**Solar-powered BEAM robot: a wheeled creature for the floor**

**Who and why**
- Collectors, science museums and teachers want a moving sculpture that lives on light alone.
- Each robot is built to a single customer's order, about 10 a year. Owners keep it for years and send it back for repair.

**What it must do**
- Run on sunlight only: no battery, charger, switch or remote control. Nominal circuit voltage: 3 V.
- In full sun, cross a level floor at 0.1 m/s or more, but never over 0.2 m/s.
- In open shade, keep moving in bursts of at least 15 mm.
- Drift toward the brighter side when one side gets twice the light of the other.
- Climb a 3 mm rug edge, starting from polished wood or tile.
- Run into a wall at its own top speed without bending.

**Look**
- A small creature with a head and eyes. Its workings stay in view and are part of the appeal.

**Limits**
- Fits a display case of 300 x 220 x 100 mm inside.
- At most 400 g.
- Dry floors, indoors or on a terrace. Bright parts must not rust from handling.

**Service**
- The electronics can be reached without tools.
- Motors, wheels, solar panels and circuit boards can each be replaced with hand tools, without heating or refinishing the structure.

**Cost**
- Materials, bought parts and outside work: €900 a robot at most.
- One-off tooling: €500 in all. Ten robots a year can't repay more.

**Design reasoning**

**What the brief asks in numbers**

I design for 360 g, so each of four wheels carries 0.36 x 9.81 / 4 = 0.88 N. The loads that matter are small:

- Rug edge: a 49 mm tyre meets a 3 mm step 29° from its lowest point. Lifting its share takes 0.88 N x 24.5 mm x sin 29° = 10 mN m.
- Wall: at 0.14 m/s the robot brings 0.36 x 0.14² / 2 = 3.5 mJ. If it gives 0.7 mm, the force peaks near 10 N. Meanwhile the wheels still turn and push on, with up to 4 x 0.8 x 0.88 = 2.8 N: that deepens the give to 0.9 mm and adds 2.5 mJ, which makes 6 mJ and a peak near 13 N.
- Hands: I allow 1 N at a wing tip, and 10 N from a thumb that presses a plug home.

**1. Eight small panels make the wings and the back**

One flat deck would catch as much light, but it would hide the workings and look like a table. I use eight equal panels of 37 x 66 mm: three wings a side, and two level ones along the spine. At 5 V and 50 mA each they give 2 W in full sun.

A motor that delivers 10 mN m draws 10 / (5.5 x 68 x 0.66) = 0.04 A, or 0.1 W at 2.5 V. Four need 0.4 W before no-load losses. Two spine panels alone would give 0.5 W in sun and leave little for shade.

The wings are swept back and droop. The whole comes to 254 x 190.5 x 89 mm.

**2. Four driven wheels, none steered**

Two driven wheels and a castor would turn more easily and save two motors. But at the rug edge an undriven front axle must be pushed with tan 29° = 0.55 of its load. On polished wood, with a friction of about 0.5 and half the weight behind, the driven wheels slip. So every wheel gets its own gear motor.

The robot turns by driving one side while the motors of the other are shorted. That scrubs the tyres, so I keep the wheelbase (114 mm) shorter than the track on the floor (119 mm).

**3. The wheels lean out 20° at the top**

Upright wheels would also work. Leaning ones bring the tyre's contact to within 1 mm, sideways, of the gearhead's face, so the robot's weight hardly bends the shaft. They also lift the motors' inner ends: the sheet under them peaks 38 mm above the floor. An O-ring has a round section and runs equally well at this lean.

What remains is side scrub: 0.8 x 0.88 N at 25.6 mm gives 18 N mm at the gearhead's face. That is about 7 MPa in the 3 mm shaft.

**4. One motor voltage in any light**

The gear motor has a 12 ohm winding, 5.5 mN m per ampere and 68:1 gears at 66%. With 2.3 V across it:

- Stall torque: 2.3 / 12 x 5.5 x 68 x 0.66 = 47 mN m. I rate it at 20, against 10 for the step and an estimated 12 for scrubbing round a turn.
- Speed: 2.3 / 0.0055 / 68 = 6.1 rad/s, or about 55 rpm after losses. That is 0.14 m/s.

In full sun the stores float up to 5.1 V. Connected directly, the motors would run about twice as fast and hit a wall with over four times the energy. A 2.5 V step-down converter on each board prevents that. It supplies 0.6 A, and two stalled motors take 0.38 A. The converters, and the transistors that short the motors, are in the circuit's notes but not yet in the model; their room on the boards must be shown before release.

**5. Two stores that fire together**

Each axle has its own four panels, two 4,700 µF capacitors and a voltage detector that fires at about 2.8 V. A store then holds 0.0094 x 2.8² / 2 = 37 mJ. One axle alone would have to drag the other, so both boards share one fire line: the first store to fill fires both.

Two photodiodes a side, one looking ahead and one up and outward, form each eye. A 2:1 contrast gives 90 mV x ln 2 = 62 mV to compare. A trimmer on each board balances left against right.

**6. An open frame of brazed stainless rod**

A moulded shell would break the tooling budget and hide the inside. A rod frame needs only a wire bender and a torch, and stainless steel stays bright. Brazing softens the rod, so I count on 205 MPa, the annealed yield.

- The spine rail is one 2 mm rod: two rails 37 mm apart and a tail bar. Two 2.4 mm keel rails lie 25.5 mm lower and carry the boards.
- Wings and guards are 1.6 mm wire. A tail wing's tip lies farthest from its nearest lap, 79 mm from the front one; if that leg alone took 1 N, it would see 79 / 0.40 = 197 MPa. Thicker wire would bear more but look heavy.
- Wherever there is room, wires are lapped alongside each other, because a butt joint in 1.6 mm wire has only 2 mm² of braze.

**7. Sheet where angles matter**

Each axle is one 0.8 mm sheet folded like a roof. Each slope is a V trough for a motor, so camber and stagger need no setting. A 1.5 mm rib stands in its slot, stops both motors at their inner ends with 0.3 mm of play, holds the keel rails and seats the spine.

A stock hose clamp holds each motor. Stall torque asks for 47 / 8.5 = 5.5 N of grip; 0.1 N m on the screw gives an estimated 80 N in the band and leaves the can round.

**8. The spine panels are the lids**

The engine boards lie on the keel rails, between posts 34.6 mm apart for a 34 mm board. The capacitors end 6 mm below the clips. Each spine panel has a printed clip that snaps under the rails, so it lifts off by hand.

**How the pieces are made, for ten robots a year**

- Rods: cut and bent on a wire bender. Wire corners have a 2 mm centreline radius, with few exceptions.
- Axles, ribs, board lugs: laser cut; axles and lugs are then bent. The lugs are tapped while loose.
- Wheel discs (aluminium) and hubs (brass): turned, with the running surfaces in one chucking. A knurled spigot is pressed into the disc.
- Head block: milled from square brass bar.
- Clips and wing locators: printed in nylon powder, in one build and without a mould.
- Bought: panels, gear motors, hose clamps, O-rings, stainless steel screws, electronics, 2 mm pitch plugs.

**Order of assembly**

1. Stand the ribs in the axles, thread keel rails and lugs, lay on the spine rail, and braze.
2. Clip and braze the waist bar, clip stop, hoops, brow, guards, head block and nose vee. Wash and polish. All hot work on the frame ends here.
3. Fill the boards, slide each in from its own end, and fit two screws.
4. Bond the eye board under the head.
5. Drop in the motors, then fit clamps and wheels. Lacquer the shaft ends that show in the hubs.
6. Bed the wing panels on their hoops in silicone.
7. Plug in the leads. The left motors are wired in reverse, so that all four drive forward.
8. Set the trimmers and snap on the spine panels.

For service, pinch a spine panel's catches to reach plugs and trimmers. A motor comes out once its wheel and clamp are off. A blade frees a wing panel.

**Check against the brief**

One cure named below, for the wall, isn't yet in the model that follows. It holds up its release, as do the converters and transistors still missing under 4.

- Sunlight only, 3 V nominal: met. The stores fire at 2.8 V; in sun they float to 5.1 V while the motors stay at 2.5 V.
- 0.1 to 0.2 m/s in sun: 0.14 m/s calculated; to be tested.
- Bursts of 15 mm in shade: about 20 mm estimated; to be tested.
- Toward the brighter side at 2:1: the eyes give 62 mV, but the least difference that the circuit can tell apart is still to be worked out. The turn is weak, above all on grippy floors: its angle per burst must be calculated, too. To be tested.
- 3 mm rug edge: torque met, 10 against 20 mN m; grip to be tested.
- Wall at top speed: not met yet. With the push of the wheels it is 6 mJ, against an estimated 4 mJ at which the brow first yields. A soft rubber sleeve on each guard's nose, slit to go on after brazing and glued shut, must take the rest and what the wheels add over its own give; its thickness is to be worked out and tested, clear of the front eyes' view, and it adds a little length.
- Creature with a head and eyes, workings in view: met by the layout.
- Case: met, 254 x 190.5 x 89 mm in 300 x 220 x 100 mm.
- 400 g: 360 g estimated; to be weighed.
- Dry floors, no rust: met for the frame, head, wheels and small screws, by stainless steel, brass and aluminium. The motor shafts are plain steel, which rusts from handling: there it hangs on clear lacquer over the ends that show in the hubs, renewed whenever a wheel has been off; to be tested. The motors' steel housings rely on their paint, which needs the same test.
- Service: met. The lids over the electronics unclip by hand. A hex key frees a wheel, a screwdriver a motor's clamp or an engine board, and a blade the bonded panels and eye board, all without heating the frame. How long motors and capacitors last isn't shown: their rated hours must be set against years of use.
- Cost and tooling: not costed; both sums are due before release, against €900 a robot and €500 in all. Bent rod, printed clips, stock clamps and O-rings, and equal panels and drives serve it.

Weak spots that come with the light look, and stay open: a wing takes a set from an estimated 1.5 N at its tip, so the robot is carried by its spine. Held fast at the front axle, it bears only an estimated 2.6 N at a rear wheel. The buyer must still be asked whether such careful handling will do; if not, the rod must be thicker.

design.py (build123d, millimetres) builds the pieces and their assembly, and ends with product, the parts list, where each made piece names the folder of its shop programs. Its other words: bodies: what moves as one, the first standing still; joins: how the copies of a body hold; joints: a tree, each at 0 in the pose drawn; rolls: how it runs on the floor; cables: drawn only; order: each copy with the way it comes from, and how far; show: about six seconds of the product at work; along: threaded on before the wire is fixed; yearly: how many are made in a year; spec: the ratings, loads, sizes and flows of such a product; drives: what moves each axis. Part 1 of 2:

FILE: design.py
"""A solar BEAM robot of brazed rod, with eight panels and four leaning wheels."""

import math

from build123d import *


# Rod; the fillets of braze at its joints are not drawn
MAIN_D, WIRE_D = 2.0, 1.6
MAIN_BEND, WIRE_BEND = 3.0, 2.0  # the bender rounds every corner
LAP = (MAIN_D + WIRE_D) / 2
BRAZE_GAP = 0.05  # a side, in slots and seats

# Spine
RAIL_X, RAIL_Z = 18.5, 75.0
BROW_Y, TAIL_Y = -76.0, 80.0
BROW_CORNER_X = 19.5
WAIST_BAR_L = 40.0
KEEL_D, KEEL_X, KEEL_Z, KEEL_ENDS = 2.4, 16.0, 49.5, (-55.0, 82.0)  # the lower rails

# Ribs, one on each axle: the keel rails thread through them, and the spine rail lies on their posts
RIB_T, RIB_W, RIB_FILLET, TENON_W, TENON_H = 1.5, 4.5, 1.0, 6.0, 2.4
POST_X, POST_W, SEAT_X, SEAT_H, HORN_W = 17.3, 3.0, 15.3, 1.0, 1.5
KEEL_PROUD, KEEL_WEB = 0.3, 3.0  # the keel's crown stands out of its hole and carries the board

# Solar panels
PANEL_L, PANEL_W = 66.0, 37.0
BACKING_T, RIM_R, CELL_T = 2.4, 1.4, 0.2  # the clear resin over the cells is not drawn
STRIPS, STRIP_PITCH, STRIP_GAP, STRIP_L, RIBBON_W = 27, 2.3, 0.5, 32.0, 0.6
PAD_X, PAD_Y, PAD_D, PAD_T = -26.0, 12.0, 4.0, 0.3  # solder pads on the back, with plus at +y
LEAD_BED = 5.0  # each lead lies so far on the back, bedded in silicone
SPINE_PANEL_Y = 42.0
WINGS = (  # middle of the right panel's back; its sweep, droop and roll
    ((60.4, -40.5, 63.0), (47.0, 11.5, 16.0)),
    ((60.4, 51.0, 62.5), (47.0, 11.5, 16.0)),
    ((49.0, 102.5, 73.6), (43.5, 17.5, 12.0)),
)

# Clips, which make each spine panel a lift-off cover for its board
CLIP_T, CLIP_H, CLIP_PLAY, CLIP_LEAD = 1.6, 5.5, 0.3, 1.5
NOTCH_W, ROOT_W, ROOT_L, FAR_ROOT_Y = 2.0, 4.5, 4.0, 17.0
ARM_L, ARM_ROOT_T, ARM_TIP_T, ARM_GAP = 18.0, 1.8, 1.0, 0.5
BARB, BARB_W, BARB_LAND, STOP_L = 1.2, 3.0, 0.4, 38.0

# Wing hoops and guards
HOOP_INSET = 1.5  # each hoop runs under its panel's rim
LOCATOR_T, LOCATOR_W, LOCATOR_L, LOCATOR_PLAY, LOCATOR_LEAD = 2.0, 2.5, 48.0, 0.3, 0.8
NOSE_Y, GUARD_X = -115.0, 17.0
KNEE_OUT, BRACE_OUT, STALK_OUT = 13.5, 10.5, 6.0  # beyond a panel's inner edge
KNEE_LAP, BRACE_LAP, BROW_LAP = 6.0, 5.0, 7.0  # laps for the braze: guard under hoop, brow on hoop, guard under brow
FRONT_LAP, REAR_LAP, LAP_GAP = (-58.0, -20.5), (32.0, 66.5), 0.4
STALK_X, STALK_BEND, OVERRUN = 6.0, 4.5, 2.0

# Head
BLOCK_W, BLOCK_H, BLOCK_EDGE = 10.0, 9.0, 0.3
BLOCK_Y, BLOCK_Z = -99.5, 71.0
MOUTH_Z, MOUTH_W, MOUTH_DEEP = 4.5, 1.0, 0.6
GROOVE_DEEP = 0.3  # in each cheek, as wide as the mouth; the guards' noses lie in them
CHANNEL_W, CHANNEL_DEEP = 8.4, 1.1  # locates the eye board
RELIEF_W, RELIEF_DEEP = 7.0, 2.8  # keeps the brass off the eye board's copper
VEE_BEND, VEE_OVERRUN = 1.6, 1.5

# Eyes
EYE_X = 16.9
EYE_ROWS = (1.8, 3.8, 5.8, 7.8)  # the bars, from the block's face
EYE_BAR_D, EYE_BAR_OUT, EYE_LAP = 0.8, 15.2, 2.5
EYE_BAR_IN, EYE_BAR_BEND, EYE_BAR_RISE, EYE_BAR_TAIL, EYE_BAR_HOLE = 1.6, 1.2, 1.0, 0.4, 1.0  # each turns up through a plated hole
UPPER_EYE_W, UPPER_EYE_L, UPPER_EYE_H = 3.2, 7.0, 2.8
UPPER_EYE_LEAN, UPPER_EYE_STEM = 45.0, 0.7  # each looks up and out to its own side
FRONT_EYE_D, FRONT_EYE_L, FRONT_EYE_Y, FRONT_EYE_PITCH = 3.0, 4.6, 0.2, 1.8
EYE_BOARD_W, EYE_BOARD_L, EYE_BOARD_T = 8.0, 16.0, 1.6
EYE_WIRE_ROWS, EYE_WIRE_PITCH, EYE_WAYS, WIRE_HOLE = (14.4, 12.0), 1.8, 4, 0.8

# Legs and drives
AXLES_Y = (-34.0, TAIL_Y)
STAGGER = 4.0  # the left legs stand ahead of the right ones
WHEEL_X, CAMBER = 67.0, 20.0
AXLE_T, CROWN_L, AXLE_RELIEF = 0.8, 6.5, 1.0  # sheet, bent to a radius of one thickness
TROUGH_DROP, TROUGH_ANGLE, TROUGH_LIP = 9.0, 45.0, 1.2  # the motor lies on both flanks, clear of the floor
STOP_DROP, END_PLAY = 4.5, 0.3  # the axle's tab and the rib hold the motor endwise, up to so far under its axis
MOTOR_D, MOTOR_EDGE = 17.0, 0.3
CAP_L, CAN_L, GEARHEAD_L = 1.5, 24.5, 13.5
MOTOR_L = CAP_L + CAN_L + GEARHEAD_L
OVERHANG = 7.0  # from the gearhead's face to the tyre's plane
BUSH_D, BUSH_L = 7.0, 0.5
SHAFT_D, SHAFT_PLAY, SHAFT_OUT, SHAFT_IN, SHAFT_FLAT = 3.0, 0.03, 14.0, 6.0, 0.5
TAG_Y, TAG_L, TAG_W, TAG_T = 3.2, 4.0, 1.6, 0.4  # all four motors lie with the plus tag toward the head

# Hose clamps
BAND_W, BAND_T, BAND_SQUEEZE = 8.0, 0.6, 0.02  # band, housing and screw are one solid, with the tail cut off
CLAMP_AT = 40.0  # from the tyre's plane
SLOTS, SLOT_W, SLOT_FROM, SLOT_SPAN = 7, 0.9, 232.0, 84.0
WORM_D, WORM_L, WORM_LEAN = 6.4, 11.0, 15.0
WORM_NECK_D, WORM_NECK_L, WORM_HEAD_AF, WORM_HEAD_L = 3.6, 1.0, 6.35, 3.5

# Wheels
TYRE_CORD, TYRE_SEAT = 5.0, 39.0  # O-ring 38 x 5, stretched
TYRE_R = (TYRE_SEAT + TYRE_CORD) / 2
DISC_D, DISC_T, DISC_EDGE = 42.0, 6.4, 0.3
CUP_D, WEB_T = 37.0, 1.0  # the outboard side is dished
BOSS_D, BOSS_L = 10.0, 1.8
SPIGOT_D, SPIGOT_L, PRESS = 6.0, BOSS_L + WEB_T, 0.02  # the spigot is then knurled up to 6.08
COLLAR_D, COLLAR_L, HUB_EDGE = 8.0, 9.0, 0.3
SCREW_D, SCREW_L, SCREW_Z = 2.0, 3.0, 6.8  # set screws and board screws take threadlocker
WEB_Z = WEB_T - DISC_T / 2

# Engine boards
BOARD_W, BOARD_L, BOARD_T, BOARD_CORNER = 34.0, 58.0, 1.2, 2.0
TONGUE_W, TONGUE_L, TONGUE_RAMP = 9.0, 17.0, 1.0  # carries the detector and the trimmer
BOARDS_Y = (-57.5, 32.5)
LUG_X, LUG_W, LUG_WEB_H, LUG_RELIEF, MOUNT_HOLE, BOARD_SCREW_L = 9.0, 5.5, 2.7, 1.0, 2.4, 4.0  # cut from the ribs' sheet
FRONT_ROW, DIODE_ROW = 2.3, 5.0
LEAD_D, LEAD_HOLE, LEAD_PITCH, LEAD_TAIL, LEAD_RISE = 0.5, 0.75, 1.27, 0.8, 1.8
STORE_D, STORE_L, STORE_X = 12.5, 20.0, 6.4
STORE_ROW, STORE_STEM, STORE_PITCH, STORE_LEAD_D, STORE_HOLE = 44.0, 2.0, 5.0, 0.6, 0.9
SOCKET_ROWS = [7.5 + 5.5 * row for row in range(7)]  # down the middle, with 12 free for a finger on each side
PH_PITCH, PH_DEEP, PH_H, PH_OFF, PH_WALL, PH_FLOOR, PH_MATED = 2.0, 4.5, 6.0, 0.55, 0.5, 1.5, 8.0  # JST PH

# Parts that stand out ahead of each board
TRANSISTOR_X, TO92_D, TO92_FLAT, TO92_OUT = 7.6, 4.8, 1.3, 5.0
TRIMMER_D, TRIMMER_H, TRIMMER_Y, TRIMMER_PITCH = 6.35, 4.6, -12.5, 2.54
DIODE_D, DIODE_L, DIODE_OUT, DIODE_RISE = 1.9, 4.0, 14.5, 5.2
PAIR_X, PAIR_PITCH, PAIR_OUT, PAIR_LAP = 12.2, 2.2, 25.0, (20.0, 23.0)  # two diodes side by side, joined at their tips

# Leads, and the points that each core passes; those of the left wings and motors mirror these
CORE_D, EYE_CORE_D, CORE_BEND = 1.0, 0.7, 4.5
WING_ROUTES = (  # board, pair of sockets, front core, rear core
    (0, 0, ([(36, -71, 60.5), (23, -61, 64), (13, -49, 66)], [(22, -54, 69.5), (13.5, -46, 68)])),
    (1, 0, ([(37, 14, 59), (21, 16, 63), (13, 28, 66.5), (11, 40, 66)], [(22.5, 37, 69.5), (13.5, 44, 68)])),
    (1, 2, ([(26.5, 67.5, 73.5), (20.5, 66, 68), (12.5, 68.5, 66)], [(11.5, 89, 82), (9.5, 86, 75), (10, 79.5, 69.5)])),
)
SPINE_ROUTES = {  # minus core, plus core; slack enough to fold a cover over the waist
    -1: (
        [(-9, -5.5, 73.5), (-1, -4, 71), (6, -9, 69), (7, -16, 65)],
        [(12.5, -5.5, 72.5), (12.5, -7, 67), (10.5, -17, 68)],
    ),
    1: (
        [(9.5, 5, 73), (2.5, 2, 68.5), (-5, -3.5, 66.5), (-8.5, -10, 67)],
        [(-12.5, 5, 72.5), (-13.5, -1, 67), (-11.5, -11, 65)],
    ),
}
MOTOR_ROUTES = (
    (
        [(19, -30, 43), (22, -24, 48), (30, -14, 53), (30, -7, 58), (22, -8.5, 63.5), (15.5, -16, 67), (11.5, -25, 68)],
        [(19, -24.5, 42), (25, -19, 45), (32, -12, 50), (31, -5.5, 54), (22, -5.5, 58), (16, -13, 62), (12, -24, 64.5)],
    ),
    (
        [(19.5, 71, 41.5), (22.5, 62, 43), (24.5, 46, 46), (24, 42.5, 51), (22.5, 45.5, 56.5), (18.5, 53, 62), (11.5, 56.5, 68)],
        [(18.5, 77, 43), (22, 66, 46), (27, 47, 44.5), (27, 40.5, 50), (25, 45, 58), (19.5, 54, 64.5), (11.5, 60, 65)],
    ),
)
EYE_BOW = [(4.5, -89.5, 66), (8.5, -86, 63.5), (6.5, -81, 63.5), (2.5, -76, 64), (2.5, -63, 65.5)]  # the outer cores to the front board
EYE_ROUTES = (  # the inner cores to the front board, and all four under it to the rear one
    [(0, -87.5, 65.5), (0, -80, 65), (0, -63, 65.5)],
    [(0, -89.5, 62.5), (0, -79, 54), (0, -72, 47.5), (0, -52, 47), (3.5, -33, 48.3), (5, -15, 47.5), (7.5, 8, 48), (7.5, 19, 56), (4.5, 30, 64)],
)

SIDES = (1, -1)
NOSE_Z = RAIL_Z - WIRE_D
NOSE_X = BLOCK_W / 2 + math.sqrt(WIRE_D**2 - MOUTH_W**2) / 2
CHIN_Z = BLOCK_Z + (RELIEF_DEEP + MOUTH_Z - MOUTH_W / 2) / 2  # the middle of the block's face between its relief and its mouth
WHEEL_Z = TYRE_CORD / 2 + TYRE_R * math.cos(math.radians(CAMBER))
SLOPE = math.tan(math.radians(CAMBER))
RIDGE_Z = WHEEL_Z + WHEEL_X * SLOPE - TROUGH_DROP / math.cos(math.radians(CAMBER))  # where the floors of both troughs meet
RIDGE_AT = WHEEL_X / math.cos(math.radians(CAMBER)) - (TROUGH_DROP + AXLE_T / 2) * SLOPE  # from the tyre's plane, in mid sheet
FLANK = Vector(1, 0).rotate(Axis.Z, TROUGH_ANGLE)  # from the motor's axis to where it lies on a flank
TROUGH_HALF = (MOTOR_D / 2 - TROUGH_DROP * FLANK.X) / FLANK.Y
FLOOR_HALF = TROUGH_HALF - AXLE_T * math.tan(math.radians(TROUGH_ANGLE / 2))
FLANK_L = (MOTOR_D / 2 * FLANK.Y - TROUGH_HALF) / FLANK.X + TROUGH_LIP
FLANK_ENDS = (OVERHANG + AXLE_T + AXLE_RELIEF, RIDGE_AT - CROWN_L - AXLE_RELIEF)
SLOT_HALF = (TENON_W + AXLE_T) / 2
KEEL_TOP = KEEL_Z + KEEL_D / 2
LUG_REACH = RIB_T + LUG_W / 2  # from a lug's web to its screws
MOUNT_Y = AXLES_Y[0] + 1.5 * RIB_T + LUG_REACH - BOARDS_Y[0]  # the front lug lies against the front rib
CLIP_X = RAIL_X - MAIN_D / 2 - CLIP_PLAY
CLIP_Y = -AXLES_Y[0]  # a clip's notches take the front rib's posts, or the clip stop
LEAD_FOOT = -BOARD_T - LEAD_TAIL
UPRIGHT = (Align.CENTER, Align.CENTER, Align.MIN)


# Places


def sided(point, side):
    x, y, z = point
    return Vector(side * x, y, z)


def at(place, *point):
    return (place * Pos(*point)).position


def wing_place(wing, side=1):
    """A wing panel's back; its x runs outward along the panel."""
    middle, (sweep, droop, roll) = WINGS[wing]
    turn = sweep if side > 0 else 180 - sweep
    return Pos(sided(middle, side)) * Rot(Z=turn) * Rot(Y=droop) * Rot(X=side * roll)


def spine_place(end):
    """A spine panel's back, with its pads at the waist."""
    return Pos(0, end * SPINE_PANEL_Y, RAIL_Z + MAIN_D / 2) * Rot(Z=90 * end)


def leg_place(axle_y, side):
    """The middle of a tyre; z runs outward along the motor's shaft."""
    return Pos(side * WHEEL_X, axle_y + side * STAGGER / 2, WHEEL_Z) * Rot(Y=side * (90 + CAMBER))


def under_wing(wing, along, edge, below=0):
    """A hoop's centre under a long edge of a right panel: edge -1 is the front one."""
    return at(wing_place(wing), along, edge * (PANEL_W / 2 - HOOP_INSET), -WIRE_D / 2 - below)


def beside_rail(*ys):
    """A hoop's centre where it is lapped on the outside of the right rail."""
    return [(RAIL_X + LAP, y, RAIL_Z) for y in ys]


def under_bar(start, x, bar_y, gap):
    """The end of a wire that comes from start, touches a cross bar of the spine from below and runs on a little."""
    dy, dz = bar_y - start.Y, RAIL_Z - start.Z
    reach = math.hypot(dy, dz)
    angle = math.atan2(dz, dy) - math.copysign(math.asin(gap / reach), dy)
    run = math.sqrt(reach**2 - gap**2) + OVERRUN
    return Vector(x, start.Y + run * math.cos(angle), start.Z + run * math.sin(angle))


# Corner points of the bent rods


def straight_path(length):
    return [(-length / 2, 0, 0), (length / 2, 0, 0)]


def spine_rail_path():
    front = BROW_Y + WIRE_D / 2
    return [(RAIL_X, front, RAIL_Z), (RAIL_X, TAIL_Y, RAIL_Z), (-RAIL_X, TAIL_Y, RAIL_Z), (-RAIL_X, front, RAIL_Z)]


def keel_rail_path():
    return [(0, y, 0) for y in KEEL_ENDS]


def guard_path(side):
    """From its lap under the brow, along the head to the nose, and out to lie under the front hoop's knee."""
    knee = -PANEL_L / 2 - KNEE_OUT
    points = [(NOSE_X + BROW_LAP, BROW_Y, NOSE_Z), (NOSE_X, BROW_Y, NOSE_Z), (NOSE_X, NOSE_Y, NOSE_Z), (GUARD_X, NOSE_Y, NOSE_Z)]
    points += [under_wing(0, along, -1, WIRE_D) for along in (knee, knee + KNEE_LAP)]
    return [sided(point, side) for point in points]


def hoop_path(wing, side):
    """Round under one wing, from its front root to its rear one. Two laps end at the front rib's horn."""
    inner, horn, middle = -PANEL_L / 2, RIB_T / 2 + BRAZE_GAP, sum(REAR_LAP) / 2
    first, last = (under_wing(wing, inner - HOOP_INSET, edge) for edge in (-1, 1))
    tips = [under_wing(wing, PANEL_L / 2 - HOOP_INSET, edge) for edge in (-1, 1)]
    stalk = under_wing(wing, inner - STALK_OUT, 1)
    points = (
        [under_wing(wing, inner - KNEE_OUT, -1), *tips, last, *beside_rail(FRONT_LAP[0], AXLES_Y[0] - horn)],
        [*beside_rail(AXLES_Y[0] + horn, FRONT_LAP[1]), first, *tips, last, *beside_rail(REAR_LAP[0], middle)],
        [*beside_rail(middle + LAP_GAP, REAR_LAP[1]), first, *tips, stalk, under_bar(stalk, STALK_X, TAIL_Y, LAP)],
    )[wing]
    return [sided(point, side) for point in points]


def tail_hoop_bends():
    """The last corner is the stalk's, which curves more gently."""
    return [WIRE_BEND] * (len(hoop_path(2, 1)) - 3) + [STALK_BEND]


def brow_path():
    """Across the rails' ends, and down at each side to lap on a front hoop's knee."""
    corner = Vector(BROW_CORNER_X, BROW_Y, RAIL_Z)
    knee = under_wing(0, -PANEL_L / 2 - BRACE_OUT, -1)
    along = wing_place(0).x_axis.direction
    seat = knee + (knee - corner).cross(along).normalized() * WIRE_D
    right = [seat + along * BRACE_LAP, seat, corner]
    return right + [sided(point, -1) for point in reversed(right)]


def nose_vee_path():
    """Each leg touches the bend of a guard's nose, and rises from there, so that the tip bears on the block's chin."""
    centre = Vector(0, BLOCK_Y - (BLOCK_W + WIRE_D) / 2 - VEE_BEND, NOSE_Z)
    span = Vector(NOSE_X + WIRE_BEND, NOSE_Y + WIRE_BEND, NOSE_Z) - centre
    between = VEE_BEND + WIRE_D + WIRE_BEND
    spread = math.atan2(span.X, -span.Y) - math.asin(between / span.length)
    tip = centre + Vector(0, VEE_BEND / math.sin(spread))
    leg = VEE_BEND / math.tan(spread) + math.sqrt(span.length**2 - between**2) + VEE_OVERRUN
    end = tip + Vector(math.sin(spread), -math.cos(spread)) * leg
    seat_y = end.Y + VEE_OVERRUN * math.cos(spread)
    rise = (CHIN_Z - NOSE_Z) / (centre.Y + VEE_BEND - seat_y)
    end, tip = (point + Vector(0, 0, rise * (point.Y - seat_y)) for point in (end, tip))
    return [end, tip, sided(end, -1)]


def eye_bar_path():
    return [(EYE_BAR_IN, 0, EYE_BAR_RISE + EYE_BOARD_T + EYE_BAR_TAIL), (EYE_BAR_IN, 0, 0), (EYE_BAR_OUT, 0, 0)]


# Made pieces


def bent_rod(points, d, radius=None):
    """Round rod through the corner points, bent to one radius or to a list of them."""
    points = [Vector(point) for point in points]
    with BuildPart() as rod:
        with BuildLine() as centre:
            if len(points) > 2:
                FilletPolyline(*points, radius=radius)
            else:
                Line(*points)
        with BuildSketch(Plane(points[0], z_dir=points[1] - points[0])) as section:
            Circle(d / 2)
        sweep(section.sketch, centre.line)
    return rod.part


def make_spine_rail():
    return bent_rod(spine_rail_path(), MAIN_D, MAIN_BEND)


def make_keel_rail():
    return bent_rod(keel_rail_path(), KEEL_D)


def make_waist_bar():
    return bent_rod(straight_path(WAIST_BAR_L), WIRE_D)


def make_clip_stop():
    return bent_rod(straight_path(STOP_L), WIRE_D)


def make_brow():
    return bent_rod(brow_path(), WIRE_D, WIRE_BEND)


def make_right_guard():
    return bent_rod(guard_path(1), WIRE_D, WIRE_BEND)


def make_left_guard():
    return mirror(make_right_guard(), Plane.YZ)


def make_right_front_hoop():
    return bent_rod(hoop_path(0, 1), WIRE_D, WIRE_BEND)


def make_left_front_hoop():
    return mirror(make_right_front_hoop(), Plane.YZ)


def make_right_middle_hoop():
    return bent_rod(hoop_path(1, 1), WIRE_D, WIRE_BEND)


def make_left_middle_hoop():
    return mirror(make_right_middle_hoop(), Plane.YZ)


def make_right_tail_hoop():
    return bent_rod(hoop_path(2, 1), WIRE_D, tail_hoop_bends())


def make_left_tail_hoop():
    return mirror(make_right_tail_hoop(), Plane.YZ)


def make_nose_vee():
    return bent_rod(nose_vee_path(), WIRE_D, VEE_BEND)


def make_eye_bar():
    return bent_rod(eye_bar_path(), EYE_BAR_D, EYE_BAR_BEND)


def make_head_block():
    with BuildPart() as block:
        Box(BLOCK_W, BLOCK_W, BLOCK_H, align=UPRIGHT)
        chamfer(block.edges().group_by(Axis.Z)[-1], BLOCK_EDGE)
        Box(CHANNEL_W, BLOCK_W, CHANNEL_DEEP, align=UPRIGHT, mode=Mode.SUBTRACT)
        Box(RELIEF_W, BLOCK_W, RELIEF_DEEP, align=UPRIGHT, mode=Mode.SUBTRACT)
        with Locations((0, -BLOCK_W / 2, MOUTH_Z)):
            Box(BLOCK_W, 2 * MOUTH_DEEP, MOUTH_W, mode=Mode.SUBTRACT)
        with Locations(*[(side * BLOCK_W / 2, 0, NOSE_Z - BLOCK_Z) for side in SIDES]):
            Box(2 * GROOVE_DEEP, BLOCK_W, MOUTH_W, mode=Mode.SUBTRACT)
    return block.part


def bent_sheet(points, t):
    """The section of a sheet whose middle runs through the corner points, bent to a radius of one thickness."""
    with BuildSketch() as section:
        with BuildLine():
            FilletPolyline(*points, radius=1.5 * t)
        trace(line_width=t)
    return section.sketch


def mirrored(right):
    """A whole outline from its right half."""
    return right + [(-x, y) for x, y in reversed(right)]


def trough_corners(out):
    """Lip, heel, heel and lip of a trough, so far outside its inner face; x points down from the motor's axis."""
    heel = Vector(TROUGH_DROP + out, TROUGH_HALF + out * math.tan(math.radians(TROUGH_ANGLE / 2)))
    lip = FLANK * (MOTOR_D / 2 + out) + Vector(-FLANK.Y, FLANK.X) * TROUGH_LIP
    return [(lip.X, lip.Y), (heel.X, heel.Y), (heel.X, -heel.Y), (lip.X, -lip.Y)]


def make_axle():
    """One sheet, folded like a roof. Each slope is a V trough for a motor, with a tab that stops its gearhead."""
    floor = TROUGH_DROP + AXLE_T / 2
    legs = [Rot(Z=turn) * leg_place(0, 1) for turn in (0, 180)]
    eave, ridge = (at(legs[0], floor, 0, back - RIDGE_AT) for back in (CROWN_L, 0))
    crown = Plane.XZ * bent_sheet([(-eave.X, eave.Z), (0, ridge.Z), (eave.X, eave.Z)], AXLE_T)
    tongue = Plane.XZ * bent_sheet([(floor, CROWN_L - RIDGE_AT), (floor, AXLE_T / 2 - OVERHANG), (STOP_DROP, AXLE_T / 2 - OVERHANG)], AXLE_T)
    trough = Pos(Z=-FLANK_ENDS[0]) * bent_sheet(trough_corners(AXLE_T / 2), AXLE_T)
    with BuildPart() as axle:
        extrude(crown, amount=STAGGER / 2 + FLOOR_HALF, both=True)
        for leg in legs:
            extrude(leg * tongue, amount=FLOOR_HALF, both=True)
            extrude(leg * trough, amount=FLANK_ENDS[1] - FLANK_ENDS[0], dir=-leg.z_axis.direction)
        with Locations(*[leg * Pos(floor, -STAGGER / 2, -RIDGE_AT) for leg in legs]):  # the slot for the rib's tenon
            Box(2 * AXLE_T, RIB_T + 2 * BRAZE_GAP, 2 * SLOT_HALF, mode=Mode.SUBTRACT)
    return axle.part


def rib_outline():
    foot, stop = (at(leg_place(0, 1), drop, 0, -OVERHANG - MOTOR_L - END_PLAY) for drop in (TROUGH_DROP, STOP_DROP))
    seat, horn, back = RAIL_Z - MAIN_D / 2, RAIL_X + MAIN_D / 2 + BRAZE_GAP, POST_X + POST_W
    shelf, hip, inside = KEEL_TOP - KEEL_PROUD, KEEL_Z - KEEL_WEB, KEEL_X - RIB_W
    armpit, shoulder = (KEEL_X, stop.Z + RIB_W / 2), (KEEL_X, hip - POST_W)
    groin = (inside, RIDGE_Z + RIB_W - inside * SLOPE)
    right = [
        (TENON_W / 2, RIDGE_Z - TENON_H), (TENON_W / 2, RIDGE_Z - TENON_W / 2 * SLOPE), (foot.X, foot.Z), (stop.X, stop.Z),
        armpit, shoulder, (back, hip), (back, seat - POST_W),
        (horn + HORN_W, seat - SEAT_H), (horn + HORN_W, RAIL_Z), (horn, RAIL_Z), (horn, seat),
        (SEAT_X, seat), (SEAT_X, seat - SEAT_H), (POST_X, seat - SEAT_H - POST_W), (POST_X, shelf),
        (KEEL_X - KEEL_WEB, shelf), (inside, hip), groin,
    ]
    with BuildSketch() as outline:
        Polygon(*right, (0, RIDGE_Z + RIB_W), *mirrored(right)[len(right):], align=None)
        corners = [Vector(corner) for corner in mirrored([armpit, shoulder, groin])]
        fillet([v for v in outline.vertices() if any((Vector(v) - c).length < 0.01 for c in corners)], RIB_FILLET)
        with Locations(*mirrored([(KEEL_X, KEEL_Z)])):
            Circle(KEEL_D / 2 + BRAZE_GAP, mode=Mode.SUBTRACT)
    return outline.sketch


def make_rib():
    """Stands in the axle's slot; the ends of its foot stop the two motors."""
    section = Plane.XZ * rib_outline()
    with BuildPart() as rib:
        extrude(section, amount=RIB_T / 2, both=True)
    return rib.part


def lug_web(tab_top):
    """A board lug's web, with an ear for each keel rail, and its two tabs up to that height; the board lies at 0."""
    root, ear = -2 * RIB_T - LUG_RELIEF / 2, LUG_X + LUG_W / 2 + LUG_RELIEF
    right = [
        (KEEL_X, root - LUG_WEB_H), (KEEL_X + KEEL_WEB, root), (KEEL_X + KEEL_WEB, -KEEL_PROUD), (ear, -KEEL_PROUD), (ear, root),
        (LUG_X + LUG_W / 2, root), (LUG_X + LUG_W / 2, tab_top), (LUG_X - LUG_W / 2, tab_top), (LUG_X - LUG_W / 2, root),
    ]
    with BuildSketch() as web:
        Polygon(*mirrored(right), align=None)
        with Locations(*mirrored([(KEEL_X, -KEEL_D / 2)])):
            Circle(KEEL_D / 2 + BRAZE_GAP, mode=Mode.SUBTRACT)
    return web.sketch


def make_board_lug():
    """Threads on both keel rails, and takes the two screws of a board."""
    middle = -LUG_REACH - RIB_T / 2
    web = Plane.XZ.offset(-middle) * lug_web(-2 * RIB_T)
    tab = bent_sheet([(middle, -2 * RIB_T - LUG_WEB_H), (middle, -RIB_T / 2), (LUG_W / 2, -RIB_T / 2)], RIB_T)
    with BuildPart() as lug:
        extrude(web, amount=RIB_T / 2, both=True)
        for side in SIDES:
            extrude(Plane.YZ.offset(side * LUG_X) * tab, amount=LUG_W / 2, both=True)
        with Locations(*mirrored([(LUG_X, 0)])):
            Hole(SCREW_D / 2, RIB_T)  # M2, tapped before brazing
    return lug.part


def make_panel_clip():
    """Bonded under a spine panel, with its -y end at the waist. Two notches place it lengthwise, and four arms snap beneath the rails.

    The catches at the waist are square, and let go when their arms are pinched; the far ones pull out.
    """
    tip_x, near_y = CLIP_X + CLIP_PLAY + BARB, -(NOTCH_W + ROOT_L) / 2
    ramp = RAIL_X - MAIN_D / 2 * (1 + math.sqrt(2))  # x + z on a far catch, which meets the rail at 45 degrees
    square = [(tip_x, -MAIN_D - BARB_LAND), (tip_x, -MAIN_D), (CLIP_X, -MAIN_D)]
    sloped = [(tip_x, ramp - tip_x - BARB_LAND), (tip_x, ramp - tip_x), (CLIP_X, ramp - CLIP_X)]
    with BuildPart() as clip:
        with BuildSketch():  # two roots and a guide on each side
            with Locations(*[(side * (CLIP_X - ROOT_W / 2), y) for side in SIDES for y in (near_y, -near_y, FAR_ROOT_Y)]):
                Rectangle(ROOT_W, ROOT_L)
        extrude(amount=-CLIP_H)
        feet = clip.edges().group_by(Axis.Z)[0]
        chamfer([e for e in feet if abs(e.center().Y) < NOTCH_W], CLIP_LEAD)
        with BuildSketch():  # the face that is bonded
            with Locations(*mirrored([(CLIP_X - ROOT_W / 2, FAR_ROOT_Y / 2)])):
                Rectangle(ROOT_W, FAR_ROOT_Y)
            Rectangle(2 * CLIP_X, NOTCH_W + 2 * ROOT_L)
            with Locations((0, FAR_ROOT_Y)):
                Rectangle(2 * CLIP_X, ROOT_L)
        extrude(amount=-CLIP_T)
        for way, middle, catch in ((-1, near_y, square), (1, FAR_ROOT_Y, sloped)):
            root, tip = middle + way * ROOT_L / 2, middle + way * (ROOT_L / 2 + ARM_L)
            with BuildSketch(Plane.XY.offset(-CLIP_H)):
                Polygon((CLIP_X - ARM_ROOT_T, root), (CLIP_X, root), (CLIP_X, tip), (CLIP_X - ARM_TIP_T, tip), align=None)
                mirror(about=Plane.YZ)
            extrude(amount=CLIP_H - ARM_GAP, dir=(0, 0, 1))
            with BuildSketch(Plane.XZ.offset(way * BARB_W / 2 - tip)):
                Polygon((CLIP_X, -CLIP_H), *catch, align=None)
                mirror(about=Plane.YZ)
            extrude(amount=BARB_W / 2, both=True)
    return clip.part


def make_wing_locator():
    """Bonded under a wing panel; it drops into the hoop and keeps the panel there while the silicone cures."""
    end, half = (size / 2 - HOOP_INSET - WIRE_D / 2 - LOCATOR_PLAY for size in (PANEL_L, PANEL_W))
    with BuildPart() as locator:
        with BuildSketch():  # a rib against the hoop's end, and two bars between its sides
            with Locations((end - LOCATOR_L / 2, 0)):
                Rectangle(LOCATOR_L, LOCATOR_W)
                with Locations((LOCATOR_L / 2 - 2 * LOCATOR_W, 0), ((LOCATOR_W - LOCATOR_L) / 2, 0)):
                    Rectangle(LOCATOR_W, 2 * half)
        extrude(amount=-LOCATOR_T)
        foot = locator.edges().group_by(Axis.Z)[0]
        chamfer([*foot.group_by(Axis.Y)[0], *foot.group_by(Axis.Y)[-1], *foot.group_by(Axis.X)[-1]], LOCATOR_LEAD)
    return locator.part


def make_wheel_disc():
    half, boss = DISC_T / 2, WEB_Z - SPIGOT_L
    with BuildPart() as disc:
        with BuildSketch(Plane.XZ) as section:
            Polygon(
                (SPIGOT_D / 2, boss), (BOSS_D / 2, boss), (BOSS_D / 2, -half), (DISC_D / 2, -half),
                (DISC_D / 2, half), (CUP_D / 2, half), (CUP_D / 2, WEB_Z), (SPIGOT_D / 2, WEB_Z), align=None,
            )
            rim = section.vertices().group_by(Axis.X)[-1]
            mouth = section.vertices().group_by(Axis.X)[0].sort_by(Axis.Y)[-1]
            chamfer([*rim, mouth], DISC_EDGE)
            with Locations((TYRE_R, 0)):
                Circle(TYRE_CORD / 2, mode=Mode.SUBTRACT)  # seat for an O-ring 38 x 5
        revolve(axis=Axis.Z)
    return disc.part


def make_hub():
    spigot = (SPIGOT_D + PRESS) / 2
    with BuildPart() as hub:
        with BuildSketch(Plane.XZ) as section:
            Polygon(  # the bore is 3 H7, for the gear motor's shaft
                (SHAFT_D / 2, -SPIGOT_L), (spigot, -SPIGOT_L), (spigot, 0), (COLLAR_D / 2, 0),
                (COLLAR_D / 2, COLLAR_L), (SHAFT_D / 2, COLLAR_L), align=None,
            )
            ends = section.vertices().group_by(Axis.Y)
            chamfer([*ends[0], ends[-1].sort_by(Axis.X)[-1]], HUB_EDGE)
        revolve(axis=Axis.Z)
        with BuildSketch(Plane.XZ):
            with Locations((0, SCREW_Z)):
                Circle(SCREW_D / 2)  # M2, for an ISO 4026 set screw
        extrude(amount=COLLAR_D, mode=Mode.SUBTRACT)
    return hub.part


def board_outline():
    right = [(TONGUE_W / 2, -TONGUE_L), (TONGUE_W / 2, -TONGUE_RAMP), (TONGUE_W / 2 + TONGUE_RAMP, 0)]
    right += [(BOARD_W / 2 - BOARD_CORNER, 0), (BOARD_W / 2, BOARD_CORNER), (BOARD_W / 2, BOARD_L - BOARD_CORNER), (BOARD_W / 2 - BOARD_CORNER, BOARD_L)]
    return mirrored(right)


def three_leads(x):
    return [(x + k * LEAD_PITCH, FRONT_ROW) for k in (-1, 0, 1)]


def trimmer_pins(y):
    return [(-TRIMMER_PITCH, y), (0, y + TRIMMER_PITCH), (TRIMMER_PITCH, y)]


def socket_pins(ways, pitch=PH_PITCH):
    return [(k - (ways - 1) / 2) * pitch for k in range(ways)]


def pair_pins(side):
    """The holes of a diode and of the hooked diode that is soldered to its tip."""
    return [(side * PAIR_X + k * PAIR_PITCH / 2, DIODE_ROW) for k in SIDES]


def store_pins(side):
    return [(side * STORE_X + k * STORE_PITCH / 2, STORE_ROW) for k in SIDES]


def board_holes():
    """Holes of the engine board, by diameter."""
    small = trimmer_pins(TRIMMER_Y) + three_leads(0) + [(x, SOCKET_ROWS[0]) for x in socket_pins(EYE_WAYS)]
    small += [(x, y) for y in SOCKET_ROWS[1:] for x in socket_pins(2)]
    for side in SIDES:
        small += three_leads(side * TRANSISTOR_X) + pair_pins(side)
    return {LEAD_HOLE: small, STORE_HOLE: store_pins(1) + store_pins(-1), MOUNT_HOLE: mirrored([(LUG_X, MOUNT_Y)])}


def make_engine_board():
    with BuildPart() as board:
        with BuildSketch():
            Polygon(*board_outline(), align=None)
            for d, places in board_holes().items():
                with Locations(*places):
                    Circle(d / 2, mode=Mode.SUBTRACT)
        extrude(amount=BOARD_T)
    return board.part


def make_eye_board():
    with BuildPart() as board:
        with BuildSketch():
            Rectangle(EYE_BOARD_W, EYE_BOARD_L, align=(Align.CENTER, Align.MIN))
            with Locations(*mirrored([(EYE_BAR_IN, y) for y in EYE_ROWS])):
                Circle(EYE_BAR_HOLE / 2, mode=Mode.SUBTRACT)
            with Locations(*[(x, y) for y in EYE_WIRE_ROWS for x in socket_pins(EYE_WAYS, EYE_WIRE_PITCH)]):
                Circle(WIRE_HOLE / 2, mode=Mode.SUBTRACT)
        extrude(amount=EYE_BOARD_T)
    return board.part


# Bought pieces


def make_panel_backing():
    """The glass-epoxy back with its bed of resin, which rounds off at the rim."""
    with BuildPart() as backing:
        Box(PANEL_L, PANEL_W, BACKING_T, align=UPRIGHT)
        fillet(backing.edges().group_by(Axis.Z)[-1], RIM_R)
        with BuildSketch():
            with Locations((PAD_X, PAD_Y), (PAD_X, -PAD_Y)):
                Circle(PAD_D / 2)
        extrude(amount=-PAD_T)
    return backing.part


def make_panel_cells():
    """Nine cells of three silicon strips each, tied by a ribbon along each edge."""
    with BuildPart() as cells:
        with BuildSketch():
            with GridLocations(STRIP_PITCH, 0, STRIPS, 1):
                Rectangle(STRIP_PITCH - STRIP_GAP, STRIP_L)
            with GridLocations(0, STRIP_L - RIBBON_W, 1, 2):
                Rectangle(STRIPS * STRIP_PITCH - STRIP_GAP, RIBBON_W)
        extrude(amount=CELL_T)
    return cells.part


def make_gearhead():
    with BuildPart() as gearhead:
        with BuildSketch():
            Circle(MOTOR_D / 2)
        extrude(amount=-GEARHEAD_L)
        chamfer(gearhead.edges().filter_by(GeomType.CIRCLE), MOTOR_EDGE)
        Cylinder(BUSH_D / 2, BUSH_L, align=UPRIGHT)
        with Locations((0, 0, BUSH_L)):
            Hole(SHAFT_D / 2, SHAFT_IN + BUSH_L + SHAFT_PLAY)
    return gearhead.part


def make_motor_can():
    with BuildPart() as can:
        with BuildSketch(Plane.XY.offset(-GEARHEAD_L)):
            Circle(MOTOR_D / 2)
        extrude(amount=-CAN_L)
        chamfer(can.edges().group_by(Axis.Z)[-1], MOTOR_EDGE)
    return can.part


def make_brush_cap():
    bearing_d, bearing_l = 4.0, 0.8
    with BuildPart() as cap:
        with BuildSketch(Plane.XY.offset(-MOTOR_L)):
            Circle(MOTOR_D / 2 - MOTOR_EDGE)
        extrude(amount=CAP_L)
        chamfer(cap.edges().group_by(Axis.Z)[0], MOTOR_EDGE)
        with BuildSketch(Plane.XY.offset(-MOTOR_L)):
            Circle(bearing_d / 2)
        extrude(amount=-bearing_l)
    return cap.part


def make_motor_tag():
    with BuildPart() as tag:
        with BuildSketch(Plane.YZ):
            Rectangle(TAG_W, TAG_L, align=(Align.CENTER, Align.MAX))
        extrude(amount=TAG_T / 2, both=True)
        fillet(tag.edges().filter_by(Axis.X).group_by(Axis.Z)[0], TAG_T)
    return tag.part


def make_output_shaft():
    with BuildPart() as shaft:
        with Locations((0, 0, -SHAFT_IN)):
            Cylinder((SHAFT_D - SHAFT_PLAY) / 2, SHAFT_IN + SHAFT_OUT, align=UPRIGHT)
        chamfer(shaft.edges().group_by(Axis.Z)[-1], MOTOR_EDGE)
        with Locations((0, SHAFT_FLAT - SHAFT_D / 2, SHAFT_OUT)):
            Box(SHAFT_D, SHAFT_D, SHAFT_OUT / 2, align=(Align.CENTER, Align.MAX, Align.MAX), mode=Mode.SUBTRACT)
    return shaft.part


def band_outline(grow):
    """What a band encloses when drawn round the motor and its trough, which lies toward +x."""
    corners = trough_corners(AXLE_T)
    lip = Vector(corners[0])
    leaves = lip.normalized().rotate(Axis.Z, math.degrees(math.acos(MOTOR_D / 2 / lip.length))) * MOTOR_D / 2
    with BuildSketch() as outline:
        with BuildLine():
            ThreePointArc(leaves, (-MOTOR_D / 2, 0), (leaves.X, -leaves.Y))
            Polyline(leaves, *corners, (leaves.X, -leaves.Y))
        make_face()
        fillet(outline.vertices().group_by(Axis.X)[-1], 2 * AXLE_T)
        offset(amount=grow)
    return outline.sketch


def make_hose_clamp():
    """A worm-drive clamp, as screwed tight."""
    band = band_outline(BAND_T) - band_outline(-BAND_SQUEEZE)
    saddle_t, slot_deep = 1.6, 1.2
    worm = Plane.XZ.rotated((0, 0, WORM_LEAN))
    saddle, middle = (-(MOTOR_D + BAND_T + saddle_t) / 2, 0), (-(MOTOR_D + BAND_T + WORM_D) / 2, 0)
    shoulder = WORM_L / 2 + WORM_NECK_L
    with BuildPart() as clamp:
        extrude(band, amount=BAND_W / 2, both=True)
        with PolarLocations(MOTOR_D / 2 + BAND_T, SLOTS, start_angle=SLOT_FROM, angular_range=SLOT_SPAN):
            Box(3 * BAND_T, SLOT_W, BAND_W / 2, mode=Mode.SUBTRACT)
        with BuildSketch(worm):  # the housing on its saddle
            with Locations(middle):
                Circle(WORM_D / 2)
            with Locations(saddle):
                Rectangle(saddle_t, BAND_W + 2 * BAND_T)
        extrude(amount=WORM_L / 2, both=True)
        with BuildSketch(worm):  # the screw, with its slotted hexagon head
            with Locations(middle):
                Circle(WORM_NECK_D / 2)
        extrude(amount=shoulder, both=True)
        with BuildSketch(worm.offset(shoulder)):
            with Locations(middle):
                RegularPolygon(WORM_HEAD_AF / 2, 6, major_radius=False)
        extrude(amount=WORM_HEAD_L)
        with BuildSketch(worm.offset(shoulder + WORM_HEAD_L)):
            with Locations(middle):
                Rectangle(SLOT_W, 2 * WORM_HEAD_AF)
        extrude(amount=-slot_deep, mode=Mode.SUBTRACT)
    return clamp.part


def make_tyre():
    with BuildPart() as tyre:
        Torus(TYRE_R, TYRE_CORD / 2)
    return tyre.part


def make_set_screw():
    point, key, key_deep = 0.25, 0.9, 1.2
    with BuildPart() as screw:
        with BuildSketch():
            Circle(SCREW_D / 2)
        extrude(amount=-SCREW_L)
        chamfer(screw.edges().group_by(Axis.Z)[0], point)
        with BuildSketch():
            RegularPolygon(key / 2, 6, major_radius=False)
        extrude(amount=-key_deep, mode=Mode.SUBTRACT)
    return screw.part


def make_board_screw():
    head_d, head_h, crown, cross_l, cross_w = 4.0, 1.6, 0.8, 2.0, 0.5
    with BuildPart() as screw:
        Cylinder(head_d / 2, head_h, align=UPRIGHT)
        fillet(screw.edges().group_by(Axis.Z)[-1], crown)
        with BuildSketch(Plane.XY.offset(head_h)):
            Rectangle(cross_l, cross_w)
            Rectangle(cross_w, cross_l)
        extrude(amount=-crown, mode=Mode.SUBTRACT)
        with BuildSketch():
            Circle(SCREW_D / 2)
        extrude(amount=-BOARD_SCREW_L)
    return screw.part


def lead(*points):
    return bent_rod(points, LEAD_D, LEAD_D)


def board_lead(x, rise, out):
    """A lead that comes up from its hole and turns forward."""
    return lead((x, 0, LEAD_FOOT), (x, 0, rise), (x, -out, rise))


def make_to92():
    """A TO-92 part that lies on its flat, ahead of the board."""
    leads = [board_lead(x, LEAD_RISE, TO92_OUT + TO92_D / 2) for x, _ in three_leads(0)]
    with BuildPart() as part:
        with BuildSketch(Plane.XZ.offset(TO92_OUT)):
            with Locations((0, LEAD_RISE)):
                Circle(TO92_D / 2)
            with Locations((0, LEAD_RISE - TO92_FLAT)):
                Rectangle(TO92_D, TO92_D, align=(Align.CENTER, Align.MAX), mode=Mode.SUBTRACT)
        extrude(amount=TO92_D)
        add(leads)
    return part.part


def diode_on(wire, rise):
    with BuildPart() as diode:
        with Locations((0, -DIODE_OUT, rise)):
            Cylinder(DIODE_D / 2, DIODE_L, rotation=(90, 0, 0))
        fillet(diode.edges().filter_by(GeomType.CIRCLE), DIODE_D / 5)
        add(wire)
    return diode.part


def make_diode():
    """Its cathode lead goes into the board."""
    return diode_on(board_lead(0, DIODE_RISE, PAIR_LAP[1]), DIODE_RISE)


def make_hooked_diode():
    """Its anode lead goes into the board; the other turns back to lie on its neighbour's."""
    rise = DIODE_RISE + LEAD_D
    return diode_on(lead((0, 0, LEAD_FOOT), (0, 0, rise), (0, -PAIR_OUT, rise), (PAIR_PITCH, -PAIR_OUT, rise), (PAIR_PITCH, -PAIR_LAP[0], rise)), rise)


def make_trimmer():
    slot_l, slot_w = 3.5, 0.7
    with BuildPart() as trimmer:
        Cylinder(TRIMMER_D / 2, TRIMMER_H, align=UPRIGHT)
        top = trimmer.faces().sort_by(Axis.Z)[-1]
        fillet(top.edges(), slot_w)
        with BuildSketch(top):
            Rectangle(slot_l, slot_w)
        extrude(amount=-slot_w, mode=Mode.SUBTRACT)
        with BuildSketch():
            with Locations(*trimmer_pins(0)):
                Circle(LEAD_D / 2)
        extrude(amount=LEAD_FOOT)
    return trimmer.part


def make_storage_capacitor():
    """It lies on the board, behind its two holes."""
    edge, crimp_y, crimp_r, rise = 0.8, 3.0, 1.0, STORE_D / 2
    leads = [bent_rod([(x, 0, LEAD_FOOT), (x, 0, rise), (x, STORE_STEM + edge, rise)], STORE_LEAD_D, 2 * STORE_LEAD_D) for x in socket_pins(2, STORE_PITCH)]
    with BuildPart() as capacitor:
        with Locations((0, STORE_STEM + STORE_L / 2, rise)):
            Cylinder(STORE_D / 2, STORE_L, rotation=(90, 0, 0))
        fillet(capacitor.edges().filter_by(GeomType.CIRCLE), edge)
        with Locations((0, STORE_STEM + crimp_y, rise)):
            Torus((STORE_D + crimp_r) / 2, crimp_r, rotation=(90, 0, 0), mode=Mode.SUBTRACT)
        add(leads)
    return capacitor.part


def make_socket(ways):
    """A JST PH top-entry header; the slot in its wall keys the plug."""
    length = (ways + 1) * PH_PITCH
    with BuildPart() as socket:
        with Locations((0, -PH_OFF, 0)):
            Box(length, PH_DEEP, PH_H, align=UPRIGHT)
        with BuildSketch(Plane.XY.offset(PH_FLOOR)):
            with Locations((0, -PH_OFF)):
                Rectangle(length - 2 * PH_WALL, PH_DEEP - 2 * PH_WALL)
            with Locations((0, -PH_OFF - PH_DEEP / 2)):
                Rectangle(3 * PH_WALL, 3 * PH_WALL)
        extrude(amount=PH_H, mode=Mode.SUBTRACT)
        with BuildSketch(Plane.XY.offset(LEAD_FOOT)):
            with GridLocations(PH_PITCH, 0, ways, 1):
                Circle(LEAD_D / 2)
        extrude(amount=PH_H - PH_WALL - LEAD_FOOT)
    return socket.part


def make_plug(ways):
    """A JST PH housing with its crimped contacts, drawn where it sits in its header."""
    length = (ways + 1) * PH_PITCH
    with BuildPart() as plug:
        with BuildSketch(Plane.XY.offset(PH_FLOOR)):
            with Locations((0, -PH_OFF)):
                Rectangle(length - 2 * PH_WALL, PH_DEEP - 2 * PH_WALL)
            with Locations((0, PH_WALL - PH_OFF - PH_DEEP / 2)):
                Rectangle(2 * PH_WALL, 2 * PH_WALL)
            with GridLocations(PH_PITCH, 0, ways, 1):
                Circle(LEAD_D / 2, mode=Mode.SUBTRACT)
        extrude(amount=PH_H - PH_FLOOR)
        with Locations((0, -PH_OFF, PH_H)):
            Box(length, PH_DEEP, PH_MATED - PH_H, align=UPRIGHT)
    return plug.part


def make_upper_eye():
    """A wide-angle photodiode that leans outward; its leads lie on the first and the third bar."""
    half, looks = (EYE_ROWS[2] - EYE_ROWS[0]) / 2, Vector(0, 0, 1).rotate(Axis.Y, UPPER_EYE_LEAN)
    knee = Vector(EYE_X - looks.X * (UPPER_EYE_STEM + UPPER_EYE_H / 2), 0, 0)
    middle = knee + looks * (UPPER_EYE_STEM + UPPER_EYE_H / 2)
    leads = [lead((EYE_BAR_OUT - EYE_LAP, y, 0), knee + Vector(0, y), middle + Vector(0, y)) for y in (-half, half)]
    with BuildPart() as eye:
        with Locations(middle):
            Box(UPPER_EYE_W, UPPER_EYE_L, UPPER_EYE_H, rotation=(0, UPPER_EYE_LEAN, 0))
        fillet(eye.edges().filter_by(Axis.Y).group_by(Axis((0, 0, 0), looks))[-1], UPPER_EYE_W / 3)
        add(leads)
    return eye.part


def make_front_eye():
    """A 3 mm photodiode that looks ahead; its leads lie under the second and the fourth bar."""
    flange_d, flange_l, start = 3.6, 1.0, EYE_BAR_OUT - EYE_LAP
    corners = [(EYE_X + k * FRONT_EYE_PITCH / 2, y) for k, y in ((-1, EYE_ROWS[1]), (1, EYE_ROWS[3]))]
    leads = [lead((start, y, 0), (x, y, 0), (x, FRONT_EYE_Y - flange_l, 0)) for x, y in corners]
    base = Plane.XZ.offset(-FRONT_EYE_Y).shift_origin((EYE_X, FRONT_EYE_Y, 0))
    with BuildPart() as eye:
        with BuildSketch(base):
            Circle(FRONT_EYE_D / 2)
        extrude(amount=FRONT_EYE_L)
        fillet(eye.edges().group_by(Axis.Y)[0], 0.45 * FRONT_EYE_D)
        with BuildSketch(base):
            Circle(flange_d / 2)
        extrude(amount=flange_l)
        add(leads)
    return eye.part

# Where the copies stand

PANELS = [spine_place(-1), spine_place(1)] + [wing_place(wing, side) for wing in range(len(WINGS)) for side in SIDES]
LEG_SIDES = [(y, side) for y in AXLES_Y for side in SIDES]
LEGS = [leg_place(y, side) for y, side in LEG_SIDES]
MOTORS = [leg * Pos(Z=-OVERHANG) for leg in LEGS]
CLAMPS = [leg * Pos(Z=-CLAMP_AT) * Rot(Y=90 - 90 * side) for leg, (_, side) in zip(LEGS, LEG_SIDES)]
BOARDS = [Pos(0, y, KEEL_TOP) for y in BOARDS_Y]
DECKS = [board * Pos(Z=BOARD_T) for board in BOARDS]
SOCKETS = [deck * Pos(Y=y) for deck in DECKS for y in SOCKET_ROWS[1:]]
EYE_SOCKETS = [deck * Pos(Y=SOCKET_ROWS[0]) for deck in DECKS]
EYE_BOARD = Pos(0, BLOCK_Y - BLOCK_W / 2, BLOCK_Z + CHANNEL_DEEP) * Rot(Y=180)
EYE_BARS = Pos(at(EYE_BOARD, 0, 0, EYE_BOARD_T + EYE_BAR_RISE))
EYE_LEAD_Z = (EYE_BAR_D + LEAD_D) / 2

if __name__ == "__main__":
    keel_rail, axle, rib = make_keel_rail(), make_axle(), make_rib()
    lug, board_screw, clip, locator = make_board_lug(), make_board_screw(), make_panel_clip(), make_wing_locator()
    backing, cells = make_panel_backing(), make_panel_cells()
    gearhead, can, cap, tag, shaft = make_gearhead(), make_motor_can(), make_brush_cap(), make_motor_tag(), make_output_shaft()
    clamp, disc, hub, tyre, set_screw = make_hose_clamp(), make_wheel_disc(), make_hub(), make_tyre(), make_set_screw()
    engine_board, capacitor, to92, trimmer = make_engine_board(), make_storage_capacitor(), make_to92(), make_trimmer()
    diode, hooked_diode = make_diode(), make_hooked_diode()
    socket, plug, eye_socket, eye_plug = make_socket(2), make_plug(2), make_socket(EYE_WAYS), make_plug(EYE_WAYS)
    eye_bar, upper_eye, front_eye = make_eye_bar(), make_upper_eye(), make_front_eye()
    assembly = Compound(children=[
        Location() * make_spine_rail(),  # Spine rail-1
        *[Pos(side * KEEL_X, 0, KEEL_Z) * keel_rail for side in SIDES],  # Keel rail
        *[Pos(Y=y) * axle for y in AXLES_Y],  # Axle
        *[Pos(Y=y) * rib for y in AXLES_Y],  # Rib
        *[board * Pos(Y=MOUNT_Y) * lug for board in BOARDS],  # Board lug
        Pos(Z=RAIL_Z + LAP) * make_waist_bar(),  # Waist bar-1
        Pos(0, CLIP_Y, RAIL_Z - LAP) * make_clip_stop(),  # Clip stop-1
        Location() * make_brow(),  # Brow-1
        Location() * make_right_front_hoop(),  # Right front hoop-1
        Location() * make_left_front_hoop(),  # Left front hoop-1
        Location() * make_right_middle_hoop(),  # Right middle hoop-1
        Location() * make_left_middle_hoop(),  # Left middle hoop-1
        Location() * make_right_tail_hoop(),  # Right tail hoop-1
        Location() * make_left_tail_hoop(),  # Left tail hoop-1
        Location() * make_right_guard(),  # Right guard-1
        Location() * make_left_guard(),  # Left guard-1
        Location() * make_nose_vee(),  # Nose vee-1
        Pos(0, BLOCK_Y, BLOCK_Z) * make_head_block(),  # Head block-1
        *[Rot(Z=turn) * Pos(0, CLIP_Y, RAIL_Z + MAIN_D / 2) * clip for turn in (180, 0)],  # Panel clip
        *[place * locator for place in PANELS[2:]],  # Wing locator
        *[place * backing for place in PANELS],  # Panel backing
        *[place * Pos(Z=BACKING_T) * cells for place in PANELS],  # Panel cells
        *[place * gearhead for place in MOTORS],  # Gearhead
        *[place * can for place in MOTORS],  # Motor can
        *[place * cap for place in MOTORS],  # Brush cap
        *[place * Pos(0, k * TAG_Y, -MOTOR_L) * tag for place in MOTORS for k in SIDES],  # Motor tag
        *[place * shaft for place in MOTORS],  # Output shaft
        *[place * clamp for place in CLAMPS],  # Hose clamp
        *[place * disc for place in LEGS],  # Wheel disc
        *[place * Pos(Z=WEB_Z) * hub for place in LEGS],  # Hub
        *[place * tyre for place in LEGS],  # Tyre
        *[place * Pos(0, SHAFT_FLAT - SHAFT_D / 2 - SCREW_L, WEB_Z + SCREW_Z) * Rot(X=90) * set_screw for place in LEGS],  # Set screw
        *[place * engine_board for place in BOARDS],  # Engine board
        *[deck * Pos(side * LUG_X, MOUNT_Y) * board_screw for deck in DECKS for side in SIDES],  # Board screw
        *[deck * Pos(side * STORE_X, STORE_ROW) * capacitor for deck in DECKS for side in SIDES],  # Storage capacitor
        *[deck * Pos(Y=FRONT_ROW) * to92 for deck in DECKS],  # Voltage detector
        *[deck * Pos(side * TRANSISTOR_X, FRONT_ROW) * to92 for deck in DECKS for side in SIDES],  # Transistor
        *[deck * Pos(*pair_pins(side)[0]) * diode for deck in DECKS for side in SIDES],  # Diode
        *[deck * Pos(*pair_pins(side)[1]) * hooked_diode for deck in DECKS for side in SIDES],  # Hooked diode
        *[deck * Pos(0, TRIMMER_Y) * trimmer for deck in DECKS],  # Trimmer
        *[place * socket for place in SOCKETS],  # Socket
        *[place * plug for place in SOCKETS],  # Plug
        *[place * eye_socket for place in EYE_SOCKETS],  # Eye socket
        *[place * eye_plug for place in EYE_SOCKETS],  # Eye plug
        EYE_BOARD * make_eye_board(),  # Eye board-1
        *[EYE_BARS * Pos(Y=y) * Rot(Z=turn) * eye_bar for turn in (0, 180) for y in EYE_ROWS],  # Eye bar
        *[EYE_BARS * Pos(0, EYE_ROWS[1], EYE_LEAD_Z) * Rot(Z=turn) * upper_eye for turn in (0, 180)],  # Upper eye
        *[EYE_BARS * Pos(Z=-EYE_LEAD_Z) * Rot(Y=turn) * front_eye for turn in (0, 180)],  # Front eye
    ])


# Wiring


def core(first, middle, last, finish="black rubber", d=CORE_D):
    """An insulated core from its first end, through some points, to its last; an end is a straight run of points and its way."""
    (start, leaves), (finish_at, arrives) = first, last
    free = [Vector(point) for point in (start[-1], *middle, finish_at[0])]
    between = [(b - p).normalized() + (p - a).normalized() for a, p, b in zip(free, free[1:], free[2:])]
    points = [Vector(point) for point in (*start, *middle, *finish_at)]
    ways = [Vector(way).normalized() for way in (*[leaves] * len(start), *between, *[arrives] * len(finish_at))]
    return {"d": d, "finish": finish, "through": [["frame", [round(v, 2) for v in point], [round(v, 3) for v in way]] for point, way in zip(points, ways)]}


def to_plug(first, route, place, pin, **look):
    """A core that follows its route, and then arches over and down into a plug."""
    mouth = at(place, pin, 0, PH_MATED)
    away = Vector(route[-1]) - mouth
    rise = max(CORE_BEND, away.Z - CORE_D)
    arch = mouth + Vector(away.X, away.Y).normalized() * CORE_BEND + Vector(0, 0, rise)
    return core(first, [*route, arch], ([mouth], (0, 0, -1)), **look)


def pad_end(place, y):
    return [at(place, x, y, -PAD_T - CORE_D / 2) for x in (PAD_X, PAD_X - LEAD_BED)], -place.x_axis.direction


def socket_at(board, pair, side):
    return SOCKETS[board * len(SOCKETS) // 2 + 2 * pair + SIDES.index(side)]


def outward(place):
    return place.z_axis.direction


def wing_leads(wing, side):
    board, pair, routes = WING_ROUTES[wing]
    return [
        to_plug(pad_end(wing_place(wing, side), side * edge * PAD_Y), [sided(p, side) for p in route], socket_at(board, pair, side), side * pin)
        for edge, route, pin in zip((-1, 1), routes, socket_pins(2)[::-1])
    ]


def spine_leads(end):
    return [
        to_plug(pad_end(spine_place(end), edge * PAD_Y), route, socket_at(0, 2, -end), pin)
        for edge, route, pin in zip((-1, 1), SPINE_ROUTES[end], socket_pins(2)[::-1])
    ]


def motor_leads(leg):
    board, side = leg // 2, LEG_SIDES[leg][1]
    to_waist = Vector(0, -math.copysign(2, AXLES_Y[board]), 0) - outward(MOTORS[leg])
    return [
        to_plug(([at(MOTORS[leg], 0, k * TAG_Y, -MOTOR_L - TAG_L)], to_waist), [sided(p, side) for p in route], socket_at(board, 1, side), side * pin)
        for k, route, pin in zip((-1, 1), MOTOR_ROUTES[board], socket_pins(2))
    ]


def eye_leads(board):
    """Left eye, ground, fire line and right eye; those to the front board are pale, but for its ground."""
    leads = []
    for way, (hole, pin) in enumerate(zip(socket_pins(EYE_WAYS, EYE_WIRE_PITCH), socket_pins(EYE_WAYS))):
        route = [(x + pin / PH_PITCH * EYE_CORE_D * 1.1, y, z) for x, y, z in EYE_ROUTES[board]]
        if board == 0 and abs(pin) > PH_PITCH:
            route = [sided(p, math.copysign(1, pin)) for p in EYE_BOW]
        first = [at(EYE_BOARD, -hole, EYE_WIRE_ROWS[board], EYE_BOARD_T)], (0, 0, -1)
        leads.append(to_plug(first, route, EYE_SOCKETS[board], pin, finish="black rubber" if board or way == 1 else "white plastic", d=EYE_CORE_D))
    return leads


# The product

PANEL = "solar panel 37 x 66, 5 V 50 mA, resin coated"
GEAR_MOTOR = "coreless DC gear motor 17 mm, 6 V 12 ohm winding, 68:1 gearbox"
DIODE = "diode 1N4148, DO-35"
WHEELS = ("front right wheel", "front left wheel", "rear right wheel", "rear left wheel")
HOOPS = [f"{hand} {wing} hoop-1" for wing in ("front", "middle", "tail") for hand in ("Right", "Left")]
GUARDS = ["Right guard-1", "Left guard-1"]
BOARD_PARTS = {"Trimmer": 1, "Transistor": 2, "Voltage detector": 1, "Diode": 2, "Hooked diode": 2, "Socket": 6, "Eye socket": 1, "Storage capacitor": 2}
UP, DOWN, AHEAD, BEHIND = [0, 0, 1], [0, 0, -1], [0, -1, 0], [0, 1, 0]


def copies(name, count):
    return [f"{name}-{k}" for k in range(1, count + 1)]


CARRIERS = copies("Panel clip", 2) + copies("Wing locator", 6)


def on_board(name, board):
    count = BOARD_PARTS[name]
    return copies(name, 2 * count)[board * count : (board + 1) * count]


def steel(folder):
    return {"folder": folder, "material": "stainless steel 304", "finish": "stainless steel"}


def bought(name, material, finish, grams):
    return {"bought": name, "material": material, "finish": finish, "grams": grams}
